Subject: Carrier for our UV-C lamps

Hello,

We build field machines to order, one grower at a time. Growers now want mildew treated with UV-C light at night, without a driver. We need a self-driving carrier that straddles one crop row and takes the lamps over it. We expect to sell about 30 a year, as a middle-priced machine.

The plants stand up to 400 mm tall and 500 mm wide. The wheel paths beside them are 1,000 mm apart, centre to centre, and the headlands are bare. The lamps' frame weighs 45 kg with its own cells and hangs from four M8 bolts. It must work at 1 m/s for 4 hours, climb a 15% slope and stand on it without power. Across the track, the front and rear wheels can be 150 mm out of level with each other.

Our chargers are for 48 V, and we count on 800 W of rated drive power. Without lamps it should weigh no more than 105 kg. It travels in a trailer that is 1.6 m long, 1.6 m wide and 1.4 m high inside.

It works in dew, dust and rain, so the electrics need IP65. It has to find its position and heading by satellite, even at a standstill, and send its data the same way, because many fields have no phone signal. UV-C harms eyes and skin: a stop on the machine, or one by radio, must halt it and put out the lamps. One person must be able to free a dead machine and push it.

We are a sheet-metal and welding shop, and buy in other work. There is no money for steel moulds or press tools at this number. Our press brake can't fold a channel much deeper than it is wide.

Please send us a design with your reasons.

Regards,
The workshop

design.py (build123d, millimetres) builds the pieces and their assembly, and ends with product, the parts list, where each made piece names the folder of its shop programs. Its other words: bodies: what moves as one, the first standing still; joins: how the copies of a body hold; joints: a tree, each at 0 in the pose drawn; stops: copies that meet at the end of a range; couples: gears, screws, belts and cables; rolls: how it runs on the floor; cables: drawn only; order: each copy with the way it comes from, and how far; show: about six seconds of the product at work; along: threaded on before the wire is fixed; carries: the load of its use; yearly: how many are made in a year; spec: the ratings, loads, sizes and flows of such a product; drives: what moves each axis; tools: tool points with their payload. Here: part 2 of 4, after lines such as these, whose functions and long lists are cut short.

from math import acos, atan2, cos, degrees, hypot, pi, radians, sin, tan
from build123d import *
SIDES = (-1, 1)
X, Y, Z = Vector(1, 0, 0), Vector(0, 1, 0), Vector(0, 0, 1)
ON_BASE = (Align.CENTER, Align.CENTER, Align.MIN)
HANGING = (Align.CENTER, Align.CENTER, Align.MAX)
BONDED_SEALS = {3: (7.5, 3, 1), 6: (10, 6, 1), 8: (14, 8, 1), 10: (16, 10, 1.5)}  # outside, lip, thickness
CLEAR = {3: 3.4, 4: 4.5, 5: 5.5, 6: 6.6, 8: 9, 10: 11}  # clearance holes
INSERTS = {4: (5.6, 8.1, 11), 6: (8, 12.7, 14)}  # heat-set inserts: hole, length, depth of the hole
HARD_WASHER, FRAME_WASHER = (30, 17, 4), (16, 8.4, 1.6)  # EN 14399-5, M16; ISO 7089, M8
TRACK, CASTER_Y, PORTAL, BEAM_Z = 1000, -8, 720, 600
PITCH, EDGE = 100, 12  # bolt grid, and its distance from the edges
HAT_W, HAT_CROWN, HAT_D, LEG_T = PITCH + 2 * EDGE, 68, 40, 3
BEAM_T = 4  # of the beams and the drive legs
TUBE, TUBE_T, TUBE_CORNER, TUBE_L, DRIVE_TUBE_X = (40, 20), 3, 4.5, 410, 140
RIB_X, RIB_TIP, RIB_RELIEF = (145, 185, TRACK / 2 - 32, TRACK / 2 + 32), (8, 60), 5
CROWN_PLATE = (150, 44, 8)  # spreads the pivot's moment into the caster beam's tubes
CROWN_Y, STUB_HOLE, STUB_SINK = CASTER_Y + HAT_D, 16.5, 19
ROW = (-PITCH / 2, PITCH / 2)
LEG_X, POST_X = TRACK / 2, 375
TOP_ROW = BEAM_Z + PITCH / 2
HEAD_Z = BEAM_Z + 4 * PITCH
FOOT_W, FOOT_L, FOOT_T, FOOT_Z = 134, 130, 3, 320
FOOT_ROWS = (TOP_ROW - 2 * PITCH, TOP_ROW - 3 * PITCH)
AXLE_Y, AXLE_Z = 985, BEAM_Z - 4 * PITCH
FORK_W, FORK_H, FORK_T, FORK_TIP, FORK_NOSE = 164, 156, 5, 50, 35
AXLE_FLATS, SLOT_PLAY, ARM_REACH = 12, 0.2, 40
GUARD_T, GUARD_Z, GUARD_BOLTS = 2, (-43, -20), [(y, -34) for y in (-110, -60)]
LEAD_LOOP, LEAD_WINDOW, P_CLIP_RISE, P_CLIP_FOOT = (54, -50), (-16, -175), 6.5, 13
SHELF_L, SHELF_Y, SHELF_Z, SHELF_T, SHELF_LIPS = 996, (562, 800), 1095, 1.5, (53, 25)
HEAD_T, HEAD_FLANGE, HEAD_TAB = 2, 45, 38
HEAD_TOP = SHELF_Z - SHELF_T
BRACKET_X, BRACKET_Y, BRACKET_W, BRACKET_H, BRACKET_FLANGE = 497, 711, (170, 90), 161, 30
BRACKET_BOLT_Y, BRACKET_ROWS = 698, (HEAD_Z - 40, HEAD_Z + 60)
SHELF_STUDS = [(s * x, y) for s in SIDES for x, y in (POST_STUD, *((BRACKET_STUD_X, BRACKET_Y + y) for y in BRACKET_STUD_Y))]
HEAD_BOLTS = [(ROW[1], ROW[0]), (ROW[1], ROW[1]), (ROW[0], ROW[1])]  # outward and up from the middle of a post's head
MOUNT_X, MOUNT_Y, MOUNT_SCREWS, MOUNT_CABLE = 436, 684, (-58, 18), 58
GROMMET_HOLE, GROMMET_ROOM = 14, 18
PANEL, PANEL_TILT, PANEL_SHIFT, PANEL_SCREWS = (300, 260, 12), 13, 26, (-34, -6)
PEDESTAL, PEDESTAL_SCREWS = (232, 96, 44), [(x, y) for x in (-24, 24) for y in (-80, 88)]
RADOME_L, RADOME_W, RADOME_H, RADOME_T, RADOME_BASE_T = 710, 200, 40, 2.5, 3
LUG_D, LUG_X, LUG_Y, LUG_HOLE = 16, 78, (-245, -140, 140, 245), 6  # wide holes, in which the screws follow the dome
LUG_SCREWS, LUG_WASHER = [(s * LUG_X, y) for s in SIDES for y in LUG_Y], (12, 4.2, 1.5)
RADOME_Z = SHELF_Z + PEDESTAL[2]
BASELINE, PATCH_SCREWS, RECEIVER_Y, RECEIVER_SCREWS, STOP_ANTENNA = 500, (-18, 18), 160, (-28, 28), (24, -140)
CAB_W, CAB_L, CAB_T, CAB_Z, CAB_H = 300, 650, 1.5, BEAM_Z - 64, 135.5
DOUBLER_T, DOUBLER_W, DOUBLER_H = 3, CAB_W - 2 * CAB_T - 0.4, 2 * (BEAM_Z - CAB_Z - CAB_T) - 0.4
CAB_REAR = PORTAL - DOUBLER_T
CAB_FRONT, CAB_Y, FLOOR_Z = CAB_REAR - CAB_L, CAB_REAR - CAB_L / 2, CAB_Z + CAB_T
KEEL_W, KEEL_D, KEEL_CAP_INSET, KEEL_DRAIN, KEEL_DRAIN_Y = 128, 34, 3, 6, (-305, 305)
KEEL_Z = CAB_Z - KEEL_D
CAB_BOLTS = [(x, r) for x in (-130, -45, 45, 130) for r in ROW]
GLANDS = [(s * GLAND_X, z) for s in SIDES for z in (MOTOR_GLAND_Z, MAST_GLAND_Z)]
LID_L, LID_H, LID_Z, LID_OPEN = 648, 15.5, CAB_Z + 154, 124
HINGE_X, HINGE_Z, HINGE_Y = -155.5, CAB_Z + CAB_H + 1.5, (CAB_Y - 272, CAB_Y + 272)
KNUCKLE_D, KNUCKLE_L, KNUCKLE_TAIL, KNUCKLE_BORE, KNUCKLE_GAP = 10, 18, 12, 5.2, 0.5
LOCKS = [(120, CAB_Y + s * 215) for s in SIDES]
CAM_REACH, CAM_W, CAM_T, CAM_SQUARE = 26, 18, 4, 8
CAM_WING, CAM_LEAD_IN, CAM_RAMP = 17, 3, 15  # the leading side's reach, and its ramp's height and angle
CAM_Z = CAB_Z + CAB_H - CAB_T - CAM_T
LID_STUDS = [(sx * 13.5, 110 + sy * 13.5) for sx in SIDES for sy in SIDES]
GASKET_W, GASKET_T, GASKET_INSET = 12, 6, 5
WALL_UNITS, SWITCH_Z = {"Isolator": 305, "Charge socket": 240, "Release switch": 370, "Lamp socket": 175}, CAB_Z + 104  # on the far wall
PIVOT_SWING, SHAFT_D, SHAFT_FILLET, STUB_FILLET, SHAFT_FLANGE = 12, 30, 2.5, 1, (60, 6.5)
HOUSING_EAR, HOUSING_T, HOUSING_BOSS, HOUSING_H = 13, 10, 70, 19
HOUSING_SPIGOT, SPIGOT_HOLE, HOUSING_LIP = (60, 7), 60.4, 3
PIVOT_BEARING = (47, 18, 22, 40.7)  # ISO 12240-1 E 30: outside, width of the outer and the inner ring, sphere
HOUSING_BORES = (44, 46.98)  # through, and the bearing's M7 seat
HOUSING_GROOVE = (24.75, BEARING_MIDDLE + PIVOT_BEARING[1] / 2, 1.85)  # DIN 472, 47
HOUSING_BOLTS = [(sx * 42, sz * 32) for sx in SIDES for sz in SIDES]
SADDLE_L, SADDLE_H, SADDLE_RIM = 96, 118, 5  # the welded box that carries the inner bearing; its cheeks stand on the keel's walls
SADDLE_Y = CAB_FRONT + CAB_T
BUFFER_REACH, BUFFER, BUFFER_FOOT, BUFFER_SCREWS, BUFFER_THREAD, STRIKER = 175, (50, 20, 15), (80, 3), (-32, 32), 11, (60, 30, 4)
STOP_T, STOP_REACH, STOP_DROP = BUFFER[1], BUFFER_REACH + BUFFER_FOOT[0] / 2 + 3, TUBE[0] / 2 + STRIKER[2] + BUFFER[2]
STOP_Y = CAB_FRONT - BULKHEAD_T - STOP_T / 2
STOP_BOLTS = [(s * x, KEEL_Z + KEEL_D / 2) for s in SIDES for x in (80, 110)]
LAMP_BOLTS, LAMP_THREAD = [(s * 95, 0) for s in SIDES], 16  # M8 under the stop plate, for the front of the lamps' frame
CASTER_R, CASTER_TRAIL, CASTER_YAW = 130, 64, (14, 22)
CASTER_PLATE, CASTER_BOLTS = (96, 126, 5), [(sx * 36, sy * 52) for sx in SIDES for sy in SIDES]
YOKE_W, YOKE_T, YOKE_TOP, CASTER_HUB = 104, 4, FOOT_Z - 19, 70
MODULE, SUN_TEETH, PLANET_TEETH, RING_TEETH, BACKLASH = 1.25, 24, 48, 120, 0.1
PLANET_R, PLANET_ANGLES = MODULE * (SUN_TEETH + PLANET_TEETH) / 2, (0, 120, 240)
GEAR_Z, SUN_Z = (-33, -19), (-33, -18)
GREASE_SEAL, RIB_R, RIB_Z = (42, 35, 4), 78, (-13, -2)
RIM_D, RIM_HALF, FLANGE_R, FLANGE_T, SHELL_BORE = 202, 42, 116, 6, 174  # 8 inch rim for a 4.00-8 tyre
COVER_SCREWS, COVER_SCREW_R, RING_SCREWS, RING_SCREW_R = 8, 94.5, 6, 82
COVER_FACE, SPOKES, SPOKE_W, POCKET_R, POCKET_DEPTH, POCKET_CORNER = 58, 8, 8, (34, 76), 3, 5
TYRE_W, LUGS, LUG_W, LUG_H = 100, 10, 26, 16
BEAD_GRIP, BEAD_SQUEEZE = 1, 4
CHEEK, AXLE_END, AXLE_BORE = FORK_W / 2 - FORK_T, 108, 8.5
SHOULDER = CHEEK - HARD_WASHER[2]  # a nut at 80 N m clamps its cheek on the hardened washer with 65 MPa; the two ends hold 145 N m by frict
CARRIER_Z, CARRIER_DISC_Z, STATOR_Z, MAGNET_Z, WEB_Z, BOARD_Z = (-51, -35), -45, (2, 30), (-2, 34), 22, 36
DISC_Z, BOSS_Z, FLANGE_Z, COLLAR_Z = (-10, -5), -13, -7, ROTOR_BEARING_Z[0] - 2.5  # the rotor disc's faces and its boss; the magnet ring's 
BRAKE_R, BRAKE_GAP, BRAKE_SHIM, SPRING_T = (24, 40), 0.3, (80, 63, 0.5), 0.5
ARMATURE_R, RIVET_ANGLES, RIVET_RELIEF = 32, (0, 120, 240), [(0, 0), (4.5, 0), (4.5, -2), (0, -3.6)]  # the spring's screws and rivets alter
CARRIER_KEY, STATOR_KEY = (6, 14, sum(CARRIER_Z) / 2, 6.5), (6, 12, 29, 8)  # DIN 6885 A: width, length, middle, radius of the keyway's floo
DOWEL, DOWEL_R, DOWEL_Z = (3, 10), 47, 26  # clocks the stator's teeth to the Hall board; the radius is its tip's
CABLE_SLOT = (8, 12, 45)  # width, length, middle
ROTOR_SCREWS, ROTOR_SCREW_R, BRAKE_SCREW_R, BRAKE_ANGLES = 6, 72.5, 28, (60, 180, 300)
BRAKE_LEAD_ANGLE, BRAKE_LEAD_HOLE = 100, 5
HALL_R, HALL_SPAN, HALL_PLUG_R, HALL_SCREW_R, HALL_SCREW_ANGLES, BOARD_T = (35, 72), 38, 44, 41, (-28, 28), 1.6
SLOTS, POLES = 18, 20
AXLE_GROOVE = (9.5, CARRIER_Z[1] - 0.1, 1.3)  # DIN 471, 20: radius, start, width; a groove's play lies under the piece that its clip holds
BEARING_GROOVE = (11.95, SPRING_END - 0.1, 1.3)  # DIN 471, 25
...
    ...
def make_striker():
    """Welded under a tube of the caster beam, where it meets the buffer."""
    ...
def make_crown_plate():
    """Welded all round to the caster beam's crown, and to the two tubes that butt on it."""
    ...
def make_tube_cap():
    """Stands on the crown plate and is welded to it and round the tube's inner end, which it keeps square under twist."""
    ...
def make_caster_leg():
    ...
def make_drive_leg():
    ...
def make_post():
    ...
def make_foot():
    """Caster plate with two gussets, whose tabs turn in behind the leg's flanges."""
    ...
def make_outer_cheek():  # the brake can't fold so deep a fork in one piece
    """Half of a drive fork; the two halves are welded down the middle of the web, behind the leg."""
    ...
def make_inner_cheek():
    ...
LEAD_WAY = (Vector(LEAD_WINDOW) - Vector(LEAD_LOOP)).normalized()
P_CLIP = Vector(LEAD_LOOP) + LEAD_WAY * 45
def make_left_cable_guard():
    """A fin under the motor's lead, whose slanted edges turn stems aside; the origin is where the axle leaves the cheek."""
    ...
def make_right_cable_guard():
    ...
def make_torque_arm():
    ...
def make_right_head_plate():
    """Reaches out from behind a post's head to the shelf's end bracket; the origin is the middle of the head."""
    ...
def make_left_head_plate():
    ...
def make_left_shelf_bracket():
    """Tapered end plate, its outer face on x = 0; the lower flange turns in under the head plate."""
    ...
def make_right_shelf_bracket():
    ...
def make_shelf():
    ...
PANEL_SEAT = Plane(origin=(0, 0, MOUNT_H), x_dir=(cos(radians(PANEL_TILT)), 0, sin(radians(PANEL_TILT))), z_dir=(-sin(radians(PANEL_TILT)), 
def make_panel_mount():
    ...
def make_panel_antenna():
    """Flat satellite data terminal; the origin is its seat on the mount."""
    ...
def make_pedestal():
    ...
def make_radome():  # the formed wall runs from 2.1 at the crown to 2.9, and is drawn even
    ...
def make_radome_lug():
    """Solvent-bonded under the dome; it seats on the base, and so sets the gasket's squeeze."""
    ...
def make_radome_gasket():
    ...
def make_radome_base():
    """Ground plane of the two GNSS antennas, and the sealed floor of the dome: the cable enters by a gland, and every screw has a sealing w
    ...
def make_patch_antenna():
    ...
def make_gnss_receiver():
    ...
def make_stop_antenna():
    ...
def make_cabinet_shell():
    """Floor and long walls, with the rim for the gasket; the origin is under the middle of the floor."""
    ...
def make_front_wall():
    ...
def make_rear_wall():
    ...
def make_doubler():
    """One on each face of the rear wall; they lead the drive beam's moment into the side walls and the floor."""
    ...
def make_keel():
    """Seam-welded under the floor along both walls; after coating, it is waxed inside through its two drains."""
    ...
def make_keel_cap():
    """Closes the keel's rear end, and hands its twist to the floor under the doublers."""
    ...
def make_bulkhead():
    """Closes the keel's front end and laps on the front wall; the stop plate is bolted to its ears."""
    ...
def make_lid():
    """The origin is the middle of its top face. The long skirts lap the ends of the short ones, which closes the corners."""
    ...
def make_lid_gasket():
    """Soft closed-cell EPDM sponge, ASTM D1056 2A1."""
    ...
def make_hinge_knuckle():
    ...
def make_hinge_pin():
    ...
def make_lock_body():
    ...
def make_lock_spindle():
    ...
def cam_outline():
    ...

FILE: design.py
def make_lock_cam():
    """Its wing leads: the ramp slips under the cabinet's rim while the lid stands 3 proud, and draws the lid down."""
    ramp = CAM_LEAD_IN / tan(radians(CAM_RAMP))
    with BuildPart() as cam:
        extrude(cam_outline(), CAM_T)
        extrude(outline_of([(-CAM_WING, CAM_T - CAM_LEAD_IN), (ramp - CAM_WING, CAM_T), (-CAM_WING, CAM_T)], 0, Plane.YZ), CAM_REACH, both=True, mode=Mode.SUBTRACT)
    return cam.part


def make_stop_switch():
    with BuildPart() as switch:
        revolve(half_section([(0, -40), (11, -40, 1), (11, 0), (14.5, 0), (14.5, 20, 1), (10.2, 20), (10.2, 8), (0, 8)]), Axis.Z)
    return switch.part


def make_stop_button():
    with BuildPart() as button:
        revolve(half_section([(0, 12), (10, 12), (10, 24), (15, 24), (20, 29), (20, 34), (14, 36.5), (0, 37.5)]), Axis.Z)
        fillet(button.edges().filter_by(GeomType.CIRCLE).filter_by(lambda e: e.radius > 19), 2)
    return button.part


def make_isolator():
    with BuildPart() as isolator:
        revolve(half_section([(0, -42), (11, -42, 1), (11, 0), (21, 0), (21, 8, 2), (0, 8)]), Axis.Z)
        Box(38, 9, 22, align=ON_BASE)
    return isolator.part


def make_capped_socket():
    """For the charger or the release grip, and for the lamps."""
    with BuildPart() as socket:
        revolve(half_section([(0, -28), (11, -28, 1), (11, 0), (15, 0), (15, 3), (12.5, 3), (12.5, 16, 1.5), (0, 16)]), Axis.Z)
    return socket.part


def make_release_switch():
    with BuildPart() as switch:
        revolve(half_section([(0, -36), (11, -36, 1), (11, 0), (14.5, 0), (14.5, 12, 2), (0, 12)]), Axis.Z)
        with Locations((0, 0, 12)):
            Box(9, 2.5, 8, align=HANGING, mode=Mode.SUBTRACT)
    return switch.part


# ======== Beam pivot

def make_pivot_shaft():
    with BuildPart() as shaft:
        revolve(half_section(SHAFT), Axis.Z)
        for (r, z), radius in SHAFT_FILLETS.items():
            fillet(shaft.edges().filter_by(GeomType.CIRCLE).sort_by_distance((r, 0, z))[0], radius)
    return shaft.part


def make_support_ring():
    """Bridges the shaft's fillet, and gives the front bearing its shoulder."""
    with BuildPart() as ring:
        revolve(half_section(SUPPORT_RING), Axis.Z)
    return ring.part


def housing_outline():
    with BuildSketch() as outline:
        for x, y in HOUSING_BOLTS[:2]:
            SlotCenterPoint((0, 0), (x, y), 2 * HOUSING_EAR)
        Circle(HOUSING_BOSS / 2 + 3)
        fillet(outline.vertices().filter_by(lambda v: hypot(v.X, v.Y) < HOUSING_BOSS / 2 + 4 and min(abs(v.X), abs(v.Y)) > 1), 16)
    return outline.sketch


def make_pivot_housing():
    """Four-bolt flange for a spherical plain bearing, which aligns itself to the welded box; it lies between a lip and a retaining ring."""
    with BuildPart() as housing:
        with BuildSketch():
            add(housing_outline())
        extrude(amount=HOUSING_T)
        Cylinder(HOUSING_BOSS / 2, HOUSING_H, align=ON_BASE)
        Cylinder(HOUSING_SPIGOT[0] / 2, HOUSING_SPIGOT[1], align=HANGING)
        with Locations((0, 0, HOUSING_H)):
            CounterBoreHole(HOUSING_BORES[0] / 2, HOUSING_BORES[1] / 2, HOUSING_H + HOUSING_SPIGOT[1] - HOUSING_LIP)
        with Locations((0, 0, HOUSING_GROOVE[1])):
            Cylinder(HOUSING_GROOVE[0], HOUSING_GROOVE[2], align=ON_BASE, mode=Mode.SUBTRACT)
        levels = housing.edges().filter_by(GeomType.CIRCLE).group_by(Axis.Z)
        chamfer([*levels[0], *levels[-1]], 0.5)
        extrude(holes(HOUSING_BOLTS, CLEAR[10]), HOUSING_T, mode=Mode.SUBTRACT)
    return housing.part


def make_pivot_bearing():  # its liner and seals are left out
    """Inner and outer ring, about their middle."""
    outside, outer_w, inner_w, sphere = PIVOT_BEARING
    with BuildPart() as inner:
        Cylinder(outside / 2, inner_w)
        Sphere(sphere / 2, mode=Mode.INTERSECT)
        Hole(SHAFT_D / 2)
    with BuildPart() as outer:
        Cylinder(outside / 2, outer_w)
        chamfer(outer.edges().filter_by(GeomType.CIRCLE), 0.6)
        Sphere(sphere / 2 + 0.05, mode=Mode.SUBTRACT)
    return inner.part, outer.part


def housing_holes(plane):
    """For a housing's spigot and bolts, in a wall that stands on the floor."""
    with BuildSketch(plane) as pattern:
        with Locations((0, BEAM_Z - FLOOR_Z)):
            Circle(SPIGOT_HOLE / 2)
            with Locations(*HOUSING_BOLTS):
                Circle(CLEAR[10] / 2)
    return pattern.sketch


def make_bearing_plate():
    """Doubles the front wall, and is the front of the bearings' box."""
    with BuildPart() as plate:
        with BuildSketch(Plane.XZ) as outline:
            Rectangle(KEEL_W + 2 * SADDLE_RIM, SADDLE_H + SADDLE_RIM, align=(Align.CENTER, Align.MIN))
            fillet(outline.vertices().group_by(Axis.Y)[-1], SADDLE_RIM)
        extrude(amount=DOUBLER_T, dir=Y)
        extrude(housing_holes(Plane.XZ), DOUBLER_T, dir=Y, mode=Mode.SUBTRACT)
    return plate.part


def make_bearing_bracket():
    """Back and cheeks of the box, welded to the bearing plate and the floor; the face for the inner housing lies on y = 0."""
    half, reach = KEEL_W / 2, SADDLE_L - DOUBLER_T
    with BuildPart() as bracket:
        extrude(folded([(half, -reach), (half, 0), (-half, 0), (-half, -reach)], DOUBLER_T, Plane.XY), SADDLE_H, dir=Z)
        extrude(housing_holes(Plane.XZ), DOUBLER_T, dir=-Y, mode=Mode.SUBTRACT)
    return bracket.part


BUFFER_SEATS = [Pos(0, 0, BEAM_Z) * Rot(0, s * PIVOT_SWING, 0) * Pos(s * BUFFER_REACH, 0, -STOP_DROP) for s in SIDES]


def make_stop_plate():
    """Stands across the keel's front; its shoulders slope as the caster beam does at the end of its swing."""
    tip = (BUFFER_SEATS[1] * Pos(STOP_REACH - BUFFER_REACH, 0)).position
    root = tip.X - (CAB_Z - tip.Z) / tan(radians(PIVOT_SWING))
    with BuildPart() as plate:
        extrude(outline_of(mirrored([(tip.X, KEEL_Z), (tip.X, tip.Z), (root, CAB_Z)]), 2, Plane.XZ), STOP_T / 2, both=True)
        extrude(holes(STOP_BOLTS, 8, Plane.XZ), STOP_T, both=True, mode=Mode.SUBTRACT)
        extrude(holes(LAMP_BOLTS, 8, Plane.XY.offset(KEEL_Z)), LAMP_THREAD, mode=Mode.SUBTRACT)
        for seat in BUFFER_SEATS:
            extrude(holes([(x, 0) for x in BUFFER_SCREWS], 5, Plane(seat)), -BUFFER_THREAD, mode=Mode.SUBTRACT)
    return plate.part


def make_buffer():
    with BuildPart() as buffer:
        with BuildSketch():
            Rectangle(BUFFER_FOOT[0], BUFFER[1])
            add(holes([(x, 0) for x in BUFFER_SCREWS], CLEAR[5]), mode=Mode.SUBTRACT)
        extrude(amount=BUFFER_FOOT[1])
        Box(*BUFFER, align=ON_BASE)
        fillet(buffer.edges().group_by(Axis.Z)[-1], 1.5)
    return buffer.part


def make_spacer(size):
    with BuildPart() as spacer:
        revolve(half_section(sleeve(*size)), Axis.Z)
    return spacer.part


# ======== Casters; the origin of plate and yoke is on the ground, under the swivel

def make_caster_plate():
    under = FOOT_Z - CASTER_PLATE[2]
    with BuildPart() as plate:
        with BuildSketch(Plane.XY.offset(under)):
            RectangleRounded(*CASTER_PLATE[:2], 10)
            add(holes(CASTER_BOLTS, CLEAR[8]), mode=Mode.SUBTRACT)
        extrude(amount=CASTER_PLATE[2])
        head = YOKE_TOP - YOKE_T - 0.1
        revolve(half_section([(0, head - 6), (20, head - 6, 2), (20, head), (8, head), (8, YOKE_TOP + 8), (40, YOKE_TOP + 8), (40, under), (0, under)]), Axis.Z)
    return plate.part


def make_caster_yoke():
    half, knee, end = YOKE_W / 2, YOKE_TOP - 50, 22
    with BuildPart() as yoke:
        extrude(folded([(half, 100), (half, YOKE_TOP), (-half, YOKE_TOP), (-half, 100)], YOKE_T, Plane.XZ), 2 * CASTER_TRAIL, both=True)
        with BuildSketch(Plane.YZ):
            Polygon((-30, YOKE_TOP + 1), (-36, knee), (-CASTER_TRAIL - 20, CASTER_R + 7), (-CASTER_TRAIL + 20, CASTER_R - 7), (16, knee - 4), (22, YOKE_TOP + 1), align=None)
            with Locations((-CASTER_TRAIL, CASTER_R)):
                Circle(end)
                Circle(6.2, mode=Mode.SUBTRACT)
        extrude(amount=YOKE_W, both=True, mode=Mode.INTERSECT)
        revolve(half_section([(0, YOKE_TOP), (36, YOKE_TOP), (42, YOKE_TOP + 4), (42, YOKE_TOP + 8), (0, YOKE_TOP + 8)]), Axis.Z)
        extrude(holes([(0, 0)], 16.2, Plane.XY.offset(knee)), FOOT_Z, mode=Mode.SUBTRACT)
    return yoke.part


def make_caster_rim():
    """Two pressed halves, bolted on a hub for two 6201 bearings."""
    hub = CASTER_HUB / 2
    half = [(13, 0), (13, hub - 10), (15.99, hub - 10), (15.99, hub, 0.5), (19, hub), (19, 2), (47, 2), (50, 6), (50, 26), (53, 29), (60, 30), (63, 33), (64, 31.5), (61, 28), (54, 27), (52, 25), (52, 0)]
    with BuildPart() as rim:
        revolve(half_section(half), Axis.Z)
        with BuildSketch():
            with PolarLocations(34, 4, 45):
                RegularPolygon(6.5, 6, major_radius=False)
        extrude(amount=8)
        mirror(about=Plane.XY)
        extrude(holes([(0, 40)], 8), 24)  # valve
    return rim.part


def make_caster_tyre():
    with BuildPart() as tyre:
        with BuildSketch(Plane.XZ):
            with BuildLine():
                Polyline((64, 31), (61, 27.8), (54, 26.8), (52.1, 24.8), (52.1, 0))
                Spline((64, 31), (76, 39), (94, 42), (114, 35), (126, 19), (CASTER_R, 0), tangents=((0.7, 0.7), (0, -1)))
                mirror(about=Plane.XZ)
            make_face()
            with Locations((91, 0)):
                Ellipse(34, 36, mode=Mode.SUBTRACT)
            with Locations(*[(r, s * z) for r, z in ((129.8, 4.5), (128.1, 13), (124.9, 21), (119.8, 29), (112.5, 35.8)) for s in SIDES]):  # ribs
                Circle(1.8, mode=Mode.SUBTRACT)
        revolve(axis=Axis.Z)
    return tyre.part


def make_inner_tube():
    with BuildPart() as tube:
        with BuildSketch(Plane.XZ):
            with Locations((91, 0)):
                Ellipse(33.9, 35.9)
                Ellipse(32.6, 34.6, mode=Mode.SUBTRACT)
        revolve(axis=Axis.Z)
    return tube.part


# ======== Hub motor

def keyway(key):
    width, length, middle, floor = key
    with BuildSketch(Plane.YZ.offset(floor)) as seat:
        with Locations((0, middle)):
            SlotOverall(length, width, rotation=90)
    return seat.sketch


def make_axle():
    with BuildPart() as axle:
        revolve(half_section(AXLE, AXLE_GROOVE, BEARING_GROOVE, STATOR_GROOVE), Axis.Z)
        with Locations(*[(0, sy * (AXLE_FLATS / 2 + 2), sz * (SHOULDER + 20)) for sy in SIDES for sz in SIDES]):
            Box(20, 4, 40, mode=Mode.SUBTRACT)
        extrude(keyway(STATOR_KEY), 10, mode=Mode.SUBTRACT)
        mirror(extrude(keyway(CARRIER_KEY), 10, mode=Mode.SUBTRACT), Plane.YZ, mode=Mode.SUBTRACT)
        extrude(keyway((*CABLE_SLOT, 0)), 14, mode=Mode.SUBTRACT)
    return axle.part


def make_key(key):
    with BuildPart() as bar:
        extrude(keyway(key), key[0])
    return bar.part


def make_hub_shell():  # its two bead seats are knurled, and drawn plain
    with BuildPart() as shell:
        revolve(half_section(SHELL), Axis.Z)
        for s in SIDES:
            extrude(holes(circle_of(COVER_SCREWS, COVER_SCREW_R), 5, Plane.XY.offset(s * RIM_HALF)), -s * 13, mode=Mode.SUBTRACT)
        extrude(holes(circle_of(RING_SCREWS, RING_SCREW_R), CLEAR[4]), RIB_Z[0], mode=Mode.SUBTRACT)
    return shell.part


def make_partition():
    """Clamped between the shell's rib and the ring gear."""
    with BuildPart() as partition:
        revolve(half_section(PARTITION, PARTITION_GROOVE), Axis.Z)
        extrude(holes(circle_of(RING_SCREWS, RING_SCREW_R), CLEAR[4]), GEAR_Z[1], mode=Mode.SUBTRACT)
    return partition.part


def cover_pocket():
    """The pocket on +x, between two spokes."""
    with BuildSketch() as pocket:
        Circle(POCKET_R[1])
        Circle(POCKET_R[0], mode=Mode.SUBTRACT)
        apex = SPOKE_W / 2 / sin(pi / SPOKES)
        Polygon((apex, 0), (apex + 100, -100 * tan(pi / SPOKES)), (apex + 100, 100 * tan(pi / SPOKES)), align=None, mode=Mode.INTERSECT)
        fillet(pocket.vertices(), POCKET_CORNER)
    return pocket.sketch


def make_hub_cover():
    """Carries a main bearing and its seal, and is the rim's flange."""
    with BuildPart() as cover:
        revolve(half_section(COVER, COVER_GROOVE), Axis.Z)
        with BuildSketch(Plane.XY.offset(COVER_FACE)):
            with PolarLocations(0, SPOKES):
                add(cover_pocket())
        extrude(amount=-POCKET_DEPTH, mode=Mode.SUBTRACT)
        extrude(holes(circle_of(COVER_SCREWS, COVER_SCREW_R), CLEAR[5]), COVER_FACE, mode=Mode.SUBTRACT)
    return cover.part


def make_drive_tyre():
    half, bead, heel, carcass = TYRE_W / 2, RIM_D / 2 - BEAD_GRIP, RIM_HALF + BEAD_SQUEEZE, AXLE_Z - LUG_H
    with BuildPart() as lug:
        with BuildSketch(Plane.YZ.offset(135)):
            Polygon((-36, -7), (LUG_W - 38, -7), (10, 16), (LUG_W + 16, half + 2), (12, half + 2), (-16, 20), align=None)
        extrude(amount=70)
        Cylinder(AXLE_Z, 2 * TYRE_W, mode=Mode.INTERSECT)
        shoulder = [(152, -half), (210, -half), (210, -12), (193, half - 8), (185, half), (162, half), (152, half - 12)]
        extrude(outline_of(shoulder, 0, Plane.XZ.rotated((0, 0, 7))), 80, both=True, mode=Mode.INTERSECT)
    with BuildPart() as tyre:
        with BuildSketch(Plane.XZ):
            with BuildLine():
                Polyline((FLANGE_R + 1, -heel), (bead, -heel), (bead, heel), (FLANGE_R + 1, heel))
                for s in SIDES:
                    ThreePointArc((FLANGE_R + 1, s * heel), (146, s * (half - 2)), (172, s * 38))
                ThreePointArc((172, -38), (carcass, 0), (172, 38))
            make_face()
        revolve(axis=Axis.Z)
        with PolarLocations(0, LUGS):
            add(lug.part)
        with PolarLocations(0, LUGS, 180 / LUGS):
            add(lug.part.mirror(Plane.XY))
    return tyre.part


def make_ring_gear():
    with BuildPart() as ring:
        revolve(half_section(RING), Axis.Z)
        extrude(toothed(ring_gaps(), GEAR_Z[0]), GEAR_Z[1] - GEAR_Z[0], dir=Z, mode=Mode.SUBTRACT)
        extrude(holes(circle_of(RING_SCREWS, RING_SCREW_R), 4), GEAR_Z[0], mode=Mode.SUBTRACT)
    return ring.part


def make_sun_gear():  # its stub is knurled, and drawn plain
    with BuildPart() as sun:
        revolve(half_section(SUN), Axis.Z)
        extrude(toothed(flanks(SUN_TEETH, 1.05, 1.25, BACKLASH), SUN_Z[0]), -SUN_Z[0], dir=Z, mode=Mode.INTERSECT)
    return sun.part


def make_planet_gear():
    with BuildPart() as planet:
        revolve(half_section(PLANET), Axis.Z)
        extrude(toothed(flanks(PLANET_TEETH, 1.05, 1.25, BACKLASH), GEAR_Z[0]), -GEAR_Z[0], dir=Z, mode=Mode.INTERSECT)
    return planet.part


def make_planet_pin():
    with BuildPart() as pin:
        revolve(half_section(PLANET_PIN, PIN_GROOVE), Axis.Z)
    return pin.part


def keyway_top(key):
    return key[3] + key[0] + 0.3


def make_planet_carrier():
    with BuildPart() as carrier:
        revolve(half_section(CARRIER), Axis.Z)
        Box(2 * keyway_top(CARRIER_KEY), CARRIER_KEY[0], -2 * CARRIER_Z[0], mode=Mode.SUBTRACT)
        extrude(holes([polar(PLANET_R, a) for a in PLANET_ANGLES], 10), CARRIER_Z[0], mode=Mode.SUBTRACT)
    return carrier.part


def make_rotor_disc():
    with BuildPart() as relief:
        revolve(half_section(RIVET_RELIEF), Axis.Z)
    with BuildPart() as disc:
        revolve(half_section(ROTOR), Axis.Z)
        extrude(holes(circle_of(ROTOR_SCREWS, ROTOR_SCREW_R), CLEAR[3]), DISC_Z[0], mode=Mode.SUBTRACT)
        extrude(holes([polar(ARMATURE_R, a) for a in BRAKE_ANGLES], 4), BOSS_Z, mode=Mode.SUBTRACT)
        with Locations(*[(*polar(ARMATURE_R, a), DISC_Z[1]) for a in RIVET_ANGLES]):
            add(relief.part, mode=Mode.SUBTRACT)
    return disc.part

def make_stator_carrier():
    with BuildPart() as carrier:
        revolve(half_section(STATOR_CARRIER), Axis.Z)
        Box(keyway_top(STATOR_KEY), STATOR_KEY[0], BOARD_Z, align=(Align.MIN, Align.CENTER, Align.MIN), mode=Mode.SUBTRACT)
        extrude(holes([polar(BRAKE_SCREW_R, a) for a in BRAKE_ANGLES], CLEAR[4]), BOARD_Z, mode=Mode.SUBTRACT)
        extrude(holes([polar(BRAKE_SCREW_R, BRAKE_LEAD_ANGLE)], BRAKE_LEAD_HOLE), BOARD_Z, mode=Mode.SUBTRACT)
        extrude(holes([polar(HALL_SCREW_R, a) for a in HALL_SCREW_ANGLES], 3, Plane.XY.offset(BOARD_Z)), -8, mode=Mode.SUBTRACT)
        extrude(holes([(0, DOWEL_Z)], DOWEL[0], Plane.YZ.offset(-DOWEL_R)), DOWEL[1] + 1.5, mode=Mode.SUBTRACT)
    return carrier.part


def make_stator_core():
    with BuildPart() as core:
        with BuildSketch(Plane.XY.offset(STATOR_Z[0])):
            Circle(67)
            Circle(64, mode=Mode.SUBTRACT)
            with PolarLocations(65, SLOTS, 180 / SLOTS):
                Rectangle(8, 3, mode=Mode.SUBTRACT)
            with PolarLocations(56.5, SLOTS):
                Rectangle(17, 9)
            Circle(49.5)
            Circle(45, mode=Mode.SUBTRACT)
            Rectangle(DOWEL_R + 0.2, DOWEL[0] + 0.1, align=(Align.MAX, Align.CENTER), mode=Mode.SUBTRACT)  # its clocking notch, under the first phase's tooth
        extrude(amount=STATOR_Z[1] - STATOR_Z[0])
    return core.part


def make_stator_winding():
    stack = STATOR_Z[1] - STATOR_Z[0]
    with BuildPart() as coil:
        with BuildSketch(Plane.YZ.offset(50.5)):
            with Locations((0, sum(STATOR_Z) / 2)):
                RectangleRounded(16.5, stack + 10, 5)
                Rectangle(9, stack, mode=Mode.SUBTRACT)
        extrude(amount=12.5)
    with BuildPart() as winding:
        revolve(half_section([(53, 31), (58, 31), (58, 34), (53, 34)]), Axis.Z)
        with PolarLocations(0, SLOTS):
            add(coil.part)
    return winding.part


def make_magnet_ring():
    with BuildPart() as ring:
        with BuildSketch(Plane.XY.offset(MAGNET_Z[0])):
            Circle(71)
            Circle(67.6, mode=Mode.SUBTRACT)
            with PolarLocations(69, POLES):
                Rectangle(6, 2.5, mode=Mode.SUBTRACT)
        extrude(amount=MAGNET_Z[1] - MAGNET_Z[0])
        revolve(half_section([(70, FLANGE_Z), (76, FLANGE_Z), (76, MAGNET_Z[1]), (70, MAGNET_Z[1])]), Axis.Z)
        extrude(holes(circle_of(ROTOR_SCREWS, ROTOR_SCREW_R), 3, Plane.XY.offset(FLANGE_Z)), 9, mode=Mode.SUBTRACT)
    return ring.part


def make_brake_magnet():
    (bore, outside), back = BRAKE_R, WEB_Z - BRAKE_SHIM[2]
    with BuildPart() as magnet:
        revolve(half_section([(bore, BRAKE_GAP), (outside, BRAKE_GAP), (outside, back, 0.5), (bore, back)]), Axis.Z)
        extrude(holes([polar(BRAKE_SCREW_R, a) for a in BRAKE_ANGLES], 4, Plane.XY.offset(back)), -9, mode=Mode.SUBTRACT)
    return magnet.part


def make_brake_armature():
    """Drawn released. It hangs on its spring alone; the spring's screws pass through its holes."""
    (bore, outside), back = BRAKE_R, DISC_Z[1] + SPRING_T
    with BuildPart() as armature:
        revolve(half_section([(bore, back), (outside, back), (outside, 0), (bore, 0)]), Axis.Z)
        extrude(holes([polar(ARMATURE_R, a) for a in BRAKE_ANGLES], 9), back, mode=Mode.SUBTRACT)
    return armature.part


def make_armature_spring():  # of its rivets only the heads are drawn
    with BuildPart() as spring:
        with BuildSketch(Plane.XY.offset(DISC_Z[1])):
            Circle(ARMATURE_R + 6)
            Circle(ARMATURE_R - 6, mode=Mode.SUBTRACT)
            add(holes([polar(ARMATURE_R, a) for a in BRAKE_ANGLES], 4.1), mode=Mode.SUBTRACT)
        extrude(amount=SPRING_T)
        extrude(holes([polar(ARMATURE_R, a) for a in RIVET_ANGLES], 7, Plane.XY.offset(DISC_Z[1])), -1.5)
    return spring.part


def make_hall_board():
    with BuildPart() as board:
        with BuildSketch() as sector:
            Circle(HALL_R[1])
            Circle(HALL_R[0], mode=Mode.SUBTRACT)
            Polygon((0, 0), polar(120, -HALL_SPAN), polar(120, HALL_SPAN), align=None, mode=Mode.INTERSECT)
            fillet(sector.vertices(), 2)
            add(holes([polar(HALL_SCREW_R, a) for a in HALL_SCREW_ANGLES], 3.2), mode=Mode.SUBTRACT)
        extrude(amount=BOARD_T)
    return board.part


# ======== Inside the cabinet

def make_mounting_plate():
    half, notch = DECK_W / 2, DECK_NOTCH[0] / 2
    with BuildPart() as plate:
        extrude(outline_of(mirrored([(notch, DECK_NOTCH[1]), (notch, DECK_Y[0]), (half, DECK_Y[0]), (half, DECK_Y[1])]), 4), DECK_T, dir=Z)
        for points, d in ((DECK_SCREWS, CLEAR[5]), (UNIT_SCREWS, 4), ([(IO_BOARD[0] + x, IO_BOARD[1] + y) for x, y in IO_SCREWS], 4.2)):
            extrude(holes(points, d), DECK_T, mode=Mode.SUBTRACT)
    return plate.part


def make_battery_tray():
    half = BATTERY[1] / 2 + TRAY_T + 0.5
    with BuildPart() as tray:
        extrude(folded([(-half, TRAY_LIP), (-half, 0), (half, 0), (half, TRAY_LIP)], TRAY_T, Plane.YZ), TRAY_W / 2, both=True)
        extrude(holes([(x, y - BATTERY_Y) for x, y in STRAP_STUDS], CLEAR[8]), TRAY_T, mode=Mode.SUBTRACT)
    return tray.part


def make_battery_strap():
    wall, foot = BATTERY[0] / 2 + 0.5, TRAY_W / 2
    with BuildPart() as strap:
        extrude(folded([(-foot, 0), (-wall, 0), (-wall, STRAP_H), (wall, STRAP_H), (wall, 0), (foot, 0)], STRAP_T, Plane.XZ), STRAP_W / 2, both=True)
        extrude(holes([(s * STRAP_STUD_X, 0) for s in SIDES], CLEAR[6]), STRAP_T, mode=Mode.SUBTRACT)
    return strap.part


def make_battery_pad():
    with BuildPart() as pad:
        Box(BATTERY[0] - 12, STRAP_W, PAD_T, align=HANGING)
    return pad.part


BATTERY_POSTS, POST_RISE = {"plus": 30, "minus": -14.5, "charge": 86}, 88


def make_battery():
    with BuildPart() as battery:
        Box(*BATTERY, align=ON_BASE)
        fillet(battery.edges(), 5)
        with BuildSketch(Plane.XZ):
            with Locations((0, BATTERY[2])):
                RectangleRounded(BATTERY_HANDLE[0], 2 * BATTERY_HANDLE[2], 14)
                RectangleRounded(BATTERY_HANDLE[0] - 20, 2 * (BATTERY_HANDLE[2] - 6), 8, mode=Mode.SUBTRACT)
        extrude(amount=BATTERY_HANDLE[1] / 2, both=True)
        extrude(holes([(x, POST_RISE) for x in BATTERY_POSTS.values()], 14, Plane.XZ), BATTERY[1] / 2 + 4)
    return battery.part


def flanged_unit(flange, case, screws, terminals=()):
    """A case on a 3 mm flange, with a socket or stud 6 mm high at each terminal."""
    with BuildPart() as unit:
        with BuildSketch():
            RectangleRounded(*flange, 3)
            add(holes(screws, CLEAR[4]), mode=Mode.SUBTRACT)
        extrude(amount=3)
        with BuildSketch():
            RectangleRounded(*case[:2], 4)
        extrude(amount=case[2])
        extrude(holes(terminals, 10), case[2] + 6)
    return unit.part


CONTROLLER_PLUGS = {"plus": (10, -8), "minus": (-10, -8), "plus link": (10, -36), "minus link": (-10, -24), "CAN": (-24, 32), "CAN link": (-24, 6),
                    "STO": (-9, 36), "STO link": (-24, -14), "brake": (-9, 20), "brake link": (24, -8)}
COMPUTER_PLUGS = {"supply": (-40, -2), "serial": (-40, -24), "panel": (12, 24), "compass": (30, 6)}
CONTACTOR_PLUGS = {"in": (-15, 0), "out": (15, 0), "out link": (15, 17), "tap": (-15, 17), "coil": (-15, -17)}
FUSE_PLUGS = {"in": (0, 25), "out": (0, -25)}
RELEASE_PLUGS = {"out": (-15, 16), "charge": (-15, -16)}
CHOPPER_PLUGS = {"plus": (11, 2), "minus": (-11, 14), "contact": (-11, -14)}
CONTROLLER_H, COMPUTER_H, CONTACTOR_H, FUSE_H, RELEASE_H, CHOPPER_H, MODULE_H = 46, 36, 52, 22, 60, 54, 48


def make_motor_controller():
    return flanged_unit((62, 110), (62, 88, CONTROLLER_H), CONTROLLER_SCREWS, CONTROLLER_PLUGS.values())


def make_computer():
    return flanged_unit((118, 72), (96, 72, COMPUTER_H), COMPUTER_SCREWS, COMPUTER_PLUGS.values())


def make_contactor():
    return flanged_unit((30, 72), (50, 50, CONTACTOR_H), CONTACTOR_SCREWS, CONTACTOR_PLUGS.values())


def make_fuse_holder():
    return flanged_unit((44, 16), (22, 68, FUSE_H), FUSE_SCREWS, FUSE_PLUGS.values())


def make_release_battery():
    return flanged_unit((63, 16), (44, 46, RELEASE_H), RELEASE_SCREWS, RELEASE_PLUGS.values())


def make_brake_chopper():
    return flanged_unit((53, 16), (35, 46, CHOPPER_H), CHOPPER_SCREWS, CHOPPER_PLUGS.values())


def make_din_rail():
    """IEC 60715, 35 x 7.5."""
    with BuildPart() as rail:
        extrude(outline_of(mirrored([(13.5, 0), (13.5, 6.5), (17.5, 6.5), (17.5, 7.5), (12.5, 7.5), (12.5, 1)]), 0, Plane.YZ), RAIL_L / 2, both=True)
        extrude(holes(RAIL_SCREWS, CLEAR[4]), 1, mode=Mode.SUBTRACT)
    return rail.part


def make_din_module(width):  # all five share one outline
    """DIN 43880 outline, hooked under the rail's flanges."""
    side = [(17.5, 7.5), (17.5, 6.5), (16.8, 6.5), (18, 3), (45, 3), (45, MODULE_H), (22.5, MODULE_H), (22.5, MODULE_H + 14)]
    with BuildPart() as module:
        extrude(outline_of(mirrored(side), 0, Plane.YZ), width / 2, both=True)
    return module.part


def make_io_board():
    with BuildPart() as board:
        with BuildSketch():
            RectangleRounded(*IO_SIZE, 3)
            add(holes(IO_SCREWS, 3.2), mode=Mode.SUBTRACT)
        extrude(amount=BOARD_T)
    return board.part


# ======== Standard parts

HEXAGON = {5: (8, 3.5, 4.7, 6.2), 6: (10, 4, 5.2, 7), 8: (13, 5.3, 6.8, 9.2), 10: (16, 6.4, 8.4, 11.4), 12: (18, 7.5, 10.8, 14.4), 16: (24, 10, 14.8, 19.6), 20: (30,)}  # flats; head, nut, locknut
SOCKET_HEAD = {3: (5.5, 2.5), 4: (7, 3), 5: (8.5, 4), 6: (10, 5)}  # head, key
BUTTON_HEAD = {4: (7.6, 2.2, 2.5), 6: (10.5, 3.3, 4)}  # head, height, key
BEARINGS = {6004: (20, 42, 12), 6200: (10, 30, 9), 6201: (12, 32, 10), 6805: (25, 37, 7)}


def make_nut(d, height, flats=None, collar=0):
    flats = flats or HEXAGON[d][0]
    with BuildPart() as nut:
        with BuildSketch():
            RegularPolygon(flats / 2, 6, major_radius=False)
        extrude(amount=height)
        edge = min(0.062 * flats, height / 3)
        revolve(half_section([(d / 2, 0), (flats / 2 - 0.01, 0), (0.58 * flats, edge), (0.58 * flats, height - edge), (flats / 2 - 0.01, height), (d / 2, height)]), Axis.Z, mode=Mode.INTERSECT)
        if collar:
            revolve(half_section([(d / 2, height), (0.47 * flats, height), (0.4 * flats, collar), (d / 2, collar)]), Axis.Z)
    return nut.part


def make_locknut(d):
    return make_nut(d, HEXAGON[d][2], collar=HEXAGON[d][3])


def shank(d, length):
    return half_section([(0, 0), (0, -length), (d / 2, -length, min(0.12 * d, 0.6)), (d / 2, 0)])


def make_hex_bolt(d, length):
    with BuildPart() as bolt:
        add(make_nut(0, HEXAGON[d][1], HEXAGON[d][0]))
        revolve(shank(d, length), Axis.Z)
    return bolt.part


def socket_screw(d, length, head, key):
    height = head[-1][1]
    with BuildPart() as screw:
        revolve(half_section([(0, 0), *head, (0, height)]), Axis.Z)
        revolve(shank(d, length), Axis.Z)
        with BuildSketch(Plane.XY.offset(height)):
            RegularPolygon(key / 2, 6, major_radius=False)
        extrude(amount=-0.55 * height, mode=Mode.SUBTRACT)
    return screw.part


def make_cap_screw(d, length):
    head, key = SOCKET_HEAD[d]
    return socket_screw(d, length, [(head / 2, 0), (head / 2, d, d / 10)], key)


def make_button_screw(d, length):
    head, height, key = BUTTON_HEAD[d]
    return socket_screw(d, length, [(head / 2, 0), (head / 2, 0.15 * height), (0.45 * head, 0.4 * height), (0.25 * head, height)], key)


def make_ring(outside, bore, height, start=0):
    """Washers, shims, seals, standoffs and inserts."""
    with BuildPart() as ring:
        revolve(half_section([(bore / 2, start), (outside / 2, start), (outside / 2, start + height), (bore / 2, start + height)]), Axis.Z)
    return ring.part


def make_stud(d, length):
    with BuildPart() as stud:
        revolve(half_section([(0, 0), (d / 2, 0), (d / 2, length, 0.6), (0, length)]), Axis.Z)
    return stud.part


def make_insert(d):  # its knurl, 0.7 over the hole, is melted into the wall and left off
    return make_ring(INSERTS[d][0], d, INSERTS[d][1], -INSERTS[d][1])


def make_dowel(d, length):
    with BuildPart() as dowel:
        revolve(half_section([(0, 0), (d / 2, 0, 0.3), (d / 2, length, 0.3), (0, length)]), Axis.Z)
    return dowel.part


def make_weld_stud():
    """ISO 13918 PT, M6 x 16."""
    with BuildPart() as stud:
        revolve(half_section([(0, 0), (3.75, 0), (3.75, 1), (3, 1), (3, 16, 0.6), (0, 16)]), Axis.Z)
    return stud.part


def make_weld_bush():
    """ISO 13918 IT, M5 x 10."""
    with BuildPart() as bush:
        revolve(half_section([(0, 0), (4.5, 0), (4.5, 1), (3.55, 1), (3.55, 10), (2.5, 10), (2.5, 1.5), (0, 1.5)]), Axis.Z)
    return bush.part


def make_circlip(groove, outside, thickness, gap):
    with BuildPart() as clip:
        add(make_ring(outside, groove, thickness))
        Box(outside, gap, thickness, align=(Align.MIN, Align.CENTER, Align.MIN), mode=Mode.SUBTRACT)
    return clip.part


def make_bearing(number):  # sealed on both sides; balls and seals are left out
    """Inner and outer ring."""
    bore, outside, width = BEARINGS[number]
    land = bore + 0.32 * (outside - bore)
    with BuildPart() as outer:
        revolve(half_section([(land / 2 + 0.25, 0), (outside / 2, 0, 0.3), (outside / 2, width, 0.3), (land / 2 + 0.25, width)]), Axis.Z)
    return make_ring(land, bore, width), outer.part


def make_o_ring(bore, cord):
    with BuildPart() as ring:
        Torus((bore + cord) / 2, cord / 2)
    return ring.part


def make_gland():  # its seal closes on the cable, and is drawn open
    """Fitted with its dome inside the cabinet or the pedestal, where a spanner reaches it."""
    with BuildPart() as gland:
        add(make_nut(8, 3.5, 19))
        revolve(half_section([(4, -13), (8, -13), (8, 5.5), (10.5, 5.5), (10.5, 25, 3), (4, 25)]), Axis.Z)
    return gland.part


def make_grommet(sheet):
    hole = GROMMET_HOLE / 2
    with BuildPart() as grommet:
        revolve(half_section([(4.5, -2), (hole + 1.2, -2, 0.8), (hole + 1.2, 0), (hole, 0), (hole, sheet), (hole + 2.5, sheet), (hole + 2.5, sheet + 2, 1), (4.5, sheet + 2)]), Axis.Z)
    return grommet.part


def make_axle_grommet():
    with BuildPart() as grommet:
        revolve(half_section([(3.75, -6), (AXLE_BORE / 2, -6), (AXLE_BORE / 2, 0), (5.75, 0), (5, 5), (3.75, 5)]), Axis.Z)
    return grommet.part


def make_cable_clip():  # its tie is drawn as one loop for all cables
    """The cable runs along x."""
    with BuildPart() as clip:
        Box(18, 18, 2, align=ON_BASE)
        with BuildSketch(Plane.YZ):
            with Locations((0, CLIP_RISE)):
                Circle(5.6)
                Rectangle(6, CLIP_RISE, align=(Align.CENTER, Align.MAX))
                Circle(4.3, mode=Mode.SUBTRACT)
        extrude(amount=3, both=True)
    return clip.part


def make_p_clip():
    """DIN 3016, rubber-lined; the cable runs along x, and the foot points to +y."""
    with BuildPart() as clip:
        with BuildSketch(Plane.YZ):
            Rectangle(P_CLIP_FOOT + 6, 1.6, align=Align.MIN)
            with Locations((0, P_CLIP_RISE)):
                Circle(P_CLIP_RISE - 0.2)
                Circle(3.75, mode=Mode.SUBTRACT)
        extrude(amount=6, both=True)
        extrude(holes([(0, P_CLIP_FOOT)], 5.3), 2, mode=Mode.SUBTRACT)
    return clip.part


def make_motor_plug():  # plug, socket and holder are drawn as one
    """The motor's half, toward -x, is slim enough to pass torque arm, washer and nut."""
    with BuildPart() as pair:
        Box(30, 18, 3, align=ON_BASE)
        with BuildSketch(Plane.YZ):
            with Locations((0, CLIP_RISE)):
                Circle(7)
        extrude(amount=PLUG_L / 2)
        extrude(holes([(0, CLIP_RISE)], 11.5, Plane.YZ), -PLUG_L / 2)
    return pair.part


# ======== Places

def at(x=0, y=0, z=0, up=Z, along=None):
    return Location(Plane((x, y, z), along or (Y if abs(up.X) > 0.5 else X), up))


HUBS = [at(s * LEG_X, AXLE_Y, AXLE_Z, -s * X, -s * Y) for s in SIDES]
HUB_ENDS = [hub * turn for hub in HUBS for turn in (Rot(180, 0, 0), Rot(0, 0, 0))]
PINS = [hub * Pos(*polar(PLANET_R, a)) for hub in HUBS for a in PLANET_ANGLES]
PLANET_PHASES = [a * (1 + SUN_TEETH / PLANET_TEETH) + 180 / PLANET_TEETH for _ in HUBS for a in PLANET_ANGLES]
SWIVELS = [Pos(s * LEG_X, CASTER_Y, 0) * Rot(0, 0, yaw) for s, yaw in zip(SIDES, CASTER_YAW)]
CASTER_AXLES = [swivel * at(0, -CASTER_TRAIL, CASTER_R, s * X) for s, swivel in zip((1, -1), SWIVELS)]  # z points to the bolt's head
CASTER_ENDS = [axle * turn for axle in CASTER_AXLES for turn in (Rot(180, 0, 0), Rot(0, 0, 0))]
HOUSINGS = [at(0, CAB_FRONT, BEAM_Z, -Y), at(0, SADDLE_Y + SADDLE_L, BEAM_Z, Y)]
PANEL_PLACE = Pos(-MOUNT_X, MOUNT_Y, SHELF_Z) * Location(PANEL_SEAT)
RADOME_PLACE = Pos(MOUNT_X, MOUNT_Y, RADOME_Z)
BEAM_BACK, HOLLOW, LEG_HOLLOW = PORTAL + HAT_D, PORTAL - HAT_D + LEG_T, PORTAL - HAT_D + BEAM_T  # behind the drive beam's crown; inside the crowns of the posts and of the drive legs
TUBE_BACK = BEAM_BACK + TUBE[1]
RIBS = [at(s * x, PORTAL, BEAM_Z, up * X) for s in SIDES for up in SIDES for x in RIB_X]
BUFFERS = [Pos(0, STOP_Y, 0) * seat for seat in BUFFER_SEATS]
TUBES = [at(s * (x + TUBE_L / 2) - TUBE_L / 2, y + TUBE[1] / 2, BEAM_Z, Y) for x, y in ((DRIVE_TUBE_X, BEAM_BACK), (CROWN_PLATE[0] / 2, CROWN_Y)) for s in SIDES]


def by_guard(s, inboard, y, z):
    return s * (LEG_X - FORK_W / 2 - inboard), AXLE_Y + y, AXLE_Z + z


P_CLIPS = [at(*by_guard(s, P_CLIP.X, P_CLIP.Y, GUARD_Z[1]), Z, Vector(-LEAD_WAY.X, s * LEAD_WAY.Y)) for s in SIDES]


def crossing(x, z):
    return [(s * x + dx, z + dz) for s in SIDES for dx in ROW for dz in ROW]


def bolted(points, y, behind, before=LEG_T):
    """Places of head and nut for bolts that go in from behind, where a leg's flanges lie on the plane y."""
    return [(at(x, y + behind, z, Y), at(x, y - before, z, -Y)) for x, z in points]


CAB_INSIDE, LONG_JOINTS = CAB_REAR - CAB_T - DOUBLER_T, ("drive legs", "torque arms", "cabinet")
ON_WASHER = BEAM_T + FRAME_WASHER[2]
BOLTS = {  # M8 with locknuts, joint by joint: 20 long, and 25 in the last three
    "caster legs": bolted(crossing(LEG_X, BEAM_Z), CASTER_Y, BEAM_T),
    "feet": bolted(crossing(LEG_X, sum(FOOT_ROWS) / 2), CASTER_Y, FOOT_T),
    "casters": [(at(s * LEG_X + x, CASTER_Y + y, FOOT_Z + FOOT_T + FRAME_WASHER[2]), at(s * LEG_X + x, CASTER_Y + y, FOOT_Z - CASTER_PLATE[2], -Z)) for s in SIDES for x, y in CASTER_BOLTS],
    "posts": bolted(crossing(POST_X, BEAM_Z), PORTAL, BEAM_T),
    "forks": bolted(crossing(LEG_X, AXLE_Z), PORTAL, FORK_T, BEAM_T),
    "heads": bolted([(s * (POST_X + x), HEAD_Z + z) for s in SIDES for x, z in HEAD_BOLTS], PORTAL, HEAD_T),
    "brackets": [(at(s * BRACKET_X, BRACKET_BOLT_Y, z, s * X), at(s * (BRACKET_X - 2 * HEAD_T), BRACKET_BOLT_Y, z, -s * X)) for s in SIDES for z in BRACKET_ROWS],
    "drive legs": bolted(crossing(LEG_X, BEAM_Z), PORTAL, ON_WASHER, ON_WASHER),
    "torque arms": [(at(s * (LEG_X - CHEEK), AXLE_Y - ARM_REACH, AXLE_Z, s * X), at(s * (LEG_X - CHEEK - 2 * FORK_T), AXLE_Y - ARM_REACH, AXLE_Z, -s * X)) for s in SIDES],
    "cabinet": [(at(x, CAB_INSIDE - BONDED_SEALS[8][2], BEAM_Z + z, -Y), at(x, PORTAL + ON_WASHER, BEAM_Z + z, Y)) for x, z in CAB_BOLTS],
}
WASHERED = [pair[end] for joint, end in (("drive legs", 0), ("drive legs", 1), ("cabinet", 1), ("casters", 0)) for pair in BOLTS[joint]]
ANTENNA_SCREWS = [(x, s * BASELINE / 2) for s in SIDES for x in PATCH_SCREWS] + [(x, RECEIVER_Y) for x in RECEIVER_SCREWS]

if __name__ == "__main__":
    rings, pivot_rings = {number: make_bearing(number) for number in BEARINGS}, make_pivot_bearing()

    def each(places, piece):
        return [place * piece for place in places]

    def on_hubs(points, z, up=Z):
        return [hub * at(*p, z, up) for hub in HUBS for p in points]

    brake_screws = [polar(BRAKE_SCREW_R, a) for a in BRAKE_ANGLES]
    io_screws = [(IO_BOARD[0] + x, IO_BOARD[1] + y) for x, y in IO_SCREWS]
    mount_screws = [(s * MOUNT_X, MOUNT_Y + y) for s in SIDES for y in MOUNT_SCREWS]
    wall_units = {name: at(CAB_W / 2, y, SWITCH_Z, X) for name, y in WALL_UNITS.items()}
    hinges = [at(HINGE_X, y - KNUCKLE_L - KNUCKLE_GAP / 2, HINGE_Z, Y) for y in HINGE_Y]
    under = Rot(180, 0, 0)

    assembly = Compound(children=[
        at(0, PORTAL, BEAM_Z, Y) * make_drive_beam(),  # Drive beam-1
        *each(TUBES, make_torque_tube()),  # Torque tube
        *each(RIBS, make_beam_gusset()),  # Beam gusset
        *each([at(s * LEG_X, PORTAL, TOP_ROW, -Y, -Z) for s in SIDES], make_drive_leg()),  # Drive leg
        *each([at(s * POST_X, PORTAL, TOP_ROW - PITCH, -Y, Z) for s in SIDES], make_post()),  # Post
        *each([at(s * LEG_X, PORTAL, AXLE_Z, s * Z, s * X) for s in SIDES], make_outer_cheek()),  # Outer cheek
        *each([at(s * LEG_X, PORTAL, AXLE_Z, -s * Z, -s * X) for s in SIDES], make_inner_cheek()),  # Inner cheek
        *each([at(s * (LEG_X - FORK_W / 2), AXLE_Y, AXLE_Z, -s * X, Y) for s in SIDES], make_torque_arm()),  # Torque arm
        Pos(by_guard(-1, 0, 0, 0)) * make_left_cable_guard(),  # Left cable guard-1
        Pos(by_guard(1, 0, 0, 0)) * make_right_cable_guard(),  # Right cable guard-1
        *each([at(*by_guard(s, GUARD_T, *p), -s * X) for s in SIDES for p in GUARD_BOLTS], make_hex_bolt(6, 16)),  # Guard bolt
        *each([at(*by_guard(s, -FORK_T, *p), s * X) for s in SIDES for p in GUARD_BOLTS], make_locknut(6)),  # Guard nut
        *each(P_CLIPS, make_p_clip()),  # P-clip
        *each([clip * Pos(0, P_CLIP_FOOT, 1.6) for clip in P_CLIPS], make_cap_screw(5, 12)),  # Clip screw
        *each([clip * at(0, P_CLIP_FOOT, -GUARD_T, -Z) for clip in P_CLIPS], make_locknut(5)),  # Clip nut
        Pos(-POST_X, PORTAL, HEAD_Z) * make_left_head_plate(),  # Left head plate-1
        Pos(POST_X, PORTAL, HEAD_Z) * make_right_head_plate(),  # Right head plate-1
        Pos(-BRACKET_X, BRACKET_Y, HEAD_TOP) * make_left_shelf_bracket(),  # Left shelf bracket-1
        Pos(BRACKET_X, BRACKET_Y, HEAD_TOP) * make_right_shelf_bracket(),  # Right shelf bracket-1
        Pos(0, PORTAL, SHELF_Z) * make_shelf(),  # Shelf-1
        *each([at(*p, SHELF_Z, -Z) for p in SHELF_STUDS], make_stud(5, 12)),  # Shelf stud
        *each([at(*p, HEAD_TOP - HEAD_T, -Z) for p in SHELF_STUDS], make_locknut(5)),  # Shelf nut
        at(0, CASTER_Y, BEAM_Z, Y) * make_caster_beam(),  # Caster beam-1
        at(0, CROWN_Y, BEAM_Z, Y) * make_crown_plate(),  # Crown plate-1
        *each([at(s * CROWN_PLATE[0] / 2, FLANGE_Y, BEAM_Z, -s * X, s * Z) for s in SIDES], make_tube_cap()),  # Tube cap
        *each([at(s * BUFFER_REACH, CROWN_Y + STRIKER[1] / 2, BEAM_Z - TUBE[0] / 2, -Z) for s in SIDES], make_striker()),  # Striker
        *each([at(s * LEG_X, CASTER_Y, TOP_ROW, -Y, -Z) for s in SIDES], make_caster_leg()),  # Caster leg
        *each([Pos(s * LEG_X, CASTER_Y, FOOT_Z) for s in SIDES], make_foot()),  # Foot
        *each([head for name, joint in BOLTS.items() if name not in LONG_JOINTS for head, _ in joint], make_hex_bolt(8, 20)),  # Frame bolt
        *each([head for name in LONG_JOINTS for head, _ in BOLTS[name]], make_hex_bolt(8, 25)),  # Long bolt
        *each([at(x, CAB_INSIDE, BEAM_Z + z, -Y) for x, z in CAB_BOLTS], make_ring(*BONDED_SEALS[8])),  # Wall bolt seal
        *each([nut for joint in BOLTS.values() for _, nut in joint], make_locknut(8)),  # Frame nut
        *each([place * under for place in WASHERED], make_ring(*FRAME_WASHER)),  # Frame washer

        Pos(-MOUNT_X, MOUNT_Y, SHELF_Z) * make_panel_mount(),  # Panel mount-1
        PANEL_PLACE * make_panel_antenna(),  # Panel antenna-1
        *each([PANEL_PLACE * at(0, y, -6, -Z) for y in PANEL_SCREWS], make_cap_screw(5, 12)),  # Panel screw
        Pos(MOUNT_X, MOUNT_Y, SHELF_Z) * make_pedestal(),  # Pedestal-1
        *each([at(*p, SHELF_Z, -Z) for p in mount_screws], make_insert(6)),  # Mount insert
        *each([at(*p, HEAD_TOP, -Z) for p in mount_screws], make_cap_screw(6, 12)),  # Mount screw
        *each([RADOME_PLACE * Pos(*p) for p in PEDESTAL_SCREWS], make_insert(4)),  # Pedestal insert
        RADOME_PLACE * make_radome_base(),  # Radome base-1
        *each([RADOME_PLACE * Pos(*p, RADOME_BASE_T) for p in PEDESTAL_SCREWS], make_ring(*LUG_WASHER)),  # Radome screw seal
        *each([RADOME_PLACE * Pos(*p, RADOME_BASE_T + LUG_WASHER[2]) for p in PEDESTAL_SCREWS], make_cap_screw(4, 12)),  # Radome screw
        *each([RADOME_PLACE * Pos(0, s * BASELINE / 2, RADOME_BASE_T) for s in SIDES], make_patch_antenna()),  # GNSS antenna
        RADOME_PLACE * Pos(0, RECEIVER_Y, RADOME_BASE_T) * make_gnss_receiver(),  # GNSS receiver-1
        RADOME_PLACE * Pos(*STOP_ANTENNA, RADOME_BASE_T) * make_stop_antenna(),  # Stop antenna-1
        *each([RADOME_PLACE * at(*p, 0, -Z) for p in ANTENNA_SCREWS], make_ring(*BONDED_SEALS[3])),  # Antenna screw seal
        *each([RADOME_PLACE * at(*p, -BONDED_SEALS[3][2], -Z) for p in ANTENNA_SCREWS], make_cap_screw(3, 10)),  # Antenna screw
        RADOME_PLACE * Pos(0, 0, RADOME_BASE_T) * make_radome_gasket(),  # Radome gasket-1
        RADOME_PLACE * make_radome(),  # Radome-1
        *each([RADOME_PLACE * at(0, y, 0, Z, s * X) for s in SIDES for y in LUG_Y], make_radome_lug()),  # Radome lug
        *each([RADOME_PLACE * at(*p, RADOME_BASE_T, -Z) for p in LUG_SCREWS], make_insert(4)),  # Lug insert
        *each([RADOME_PLACE * at(*p, 0, -Z) for p in LUG_SCREWS], make_ring(*LUG_WASHER)),  # Lug screw seal
        *each([RADOME_PLACE * at(*p, -LUG_WASHER[2], -Z) for p in LUG_SCREWS], make_button_screw(4, 12)),  # Lug screw

        Pos(0, CAB_Y, CAB_Z) * make_cabinet_shell(),  # Cabinet shell-1
        Pos(0, CAB_FRONT, CAB_Z) * make_front_wall(),  # Front wall-1
        at(0, CAB_REAR, CAB_Z, Z, -X) * make_rear_wall(),  # Rear wall-1
        *each([at(0, y, BEAM_Z, Y) for y in (CAB_REAR, CAB_INSIDE)], make_doubler()),  # Doubler

        Pos(0, CAB_Y, KEEL_Z) * make_keel(),  # Keel-1
        at(0, CAB_REAR - KEEL_CAP_INSET, CAB_Z, -Y) * make_keel_cap(),  # Keel cap-1
        at(0, CAB_FRONT, KEEL_Z + KEEL_D / 2, -Y) * make_bulkhead(),  # Bulkhead-1
        Pos(0, CAB_Y, LID_Z) * make_lid(),  # Lid-1
        Pos(0, CAB_Y, LID_Z - CAB_T - GASKET_T) * make_lid_gasket(),  # Lid gasket-1
        *each([h * Pos(0, 0, KNUCKLE_L) * under for h in hinges] + [h * Pos(0, 0, KNUCKLE_L + KNUCKLE_GAP) for h in hinges], make_hinge_knuckle()),  # Hinge knuckle
        *each(hinges, make_hinge_pin()),  # Hinge pin
        *each([h * Pos(0, 0, HINGE_GROOVE[1]) for h in hinges], make_circlip(4, 9, 0.7, 3.3)),  # Hinge clip
        *each([Pos(*p, LID_Z) for p in LOCKS], make_lock_body()),  # Lock body
        *each([Pos(*p, LID_Z) for p in LOCKS], make_lock_spindle()),  # Lock spindle
        *each([at(*p, CAM_Z, Z, Y) for p in LOCKS], make_lock_cam()),  # Lock cam
        *each([at(*p, CAM_Z, -Z) for p in LOCKS], make_button_screw(6, 10)),  # Cam screw
        *each([at(*p, LID_Z - CAB_T, -Z) for p in LOCKS] + [at(x, PORTAL, z, Y) for x, z in GLANDS] + [RADOME_PLACE * Pos(0, MOUNT_CABLE, RADOME_BASE_T)], make_nut(16, 4, 20)),  # Gland nut
        Pos(0, CAB_Y, LID_Z) * make_stop_switch(),  # Stop switch-1
        Pos(0, CAB_Y, LID_Z) * make_stop_button(),  # Stop button-1
        wall_units["Isolator"] * make_isolator(),  # Isolator-1
        wall_units["Charge socket"] * make_capped_socket(),  # Charge socket-1
        wall_units["Release switch"] * make_release_switch(),  # Release switch-1
        wall_units["Lamp socket"] * make_capped_socket(),  # Lamp socket-1
        *each([p * Pos(0, 0, -CAB_T) * under for p in (Pos(0, CAB_Y, LID_Z), *wall_units.values())], make_nut(22, 5, 27)),  # Panel nut
        *each([at(*p, LID_Z - CAB_T, -Z) for p in LID_STUDS], make_ring(*BONDED_SEALS[6])),  # Lid bolt seal
        *each([at(*p, LID_Z - CAB_T - BONDED_SEALS[6][2], -Z) for p in LID_STUDS], make_hex_bolt(6, 20)),  # Lid bolt
        *each([Pos(*p, LID_Z) for p in LID_STUDS], make_ring(12, 6.4, 1.6)),  # Lid washer
        *each([Pos(*p, LID_Z + 1.6) for p in LID_STUDS] + [Pos(*p, BATTERY_Z + STRAP_T) for p in STRAP_STUDS], make_locknut(6)),  # Small locknut
        *each([at(x, CAB_INSIDE, z, -Y) for x, z in GLANDS] + [RADOME_PLACE * at(0, MOUNT_CABLE, 0, -Z)], make_gland()),  # Gland
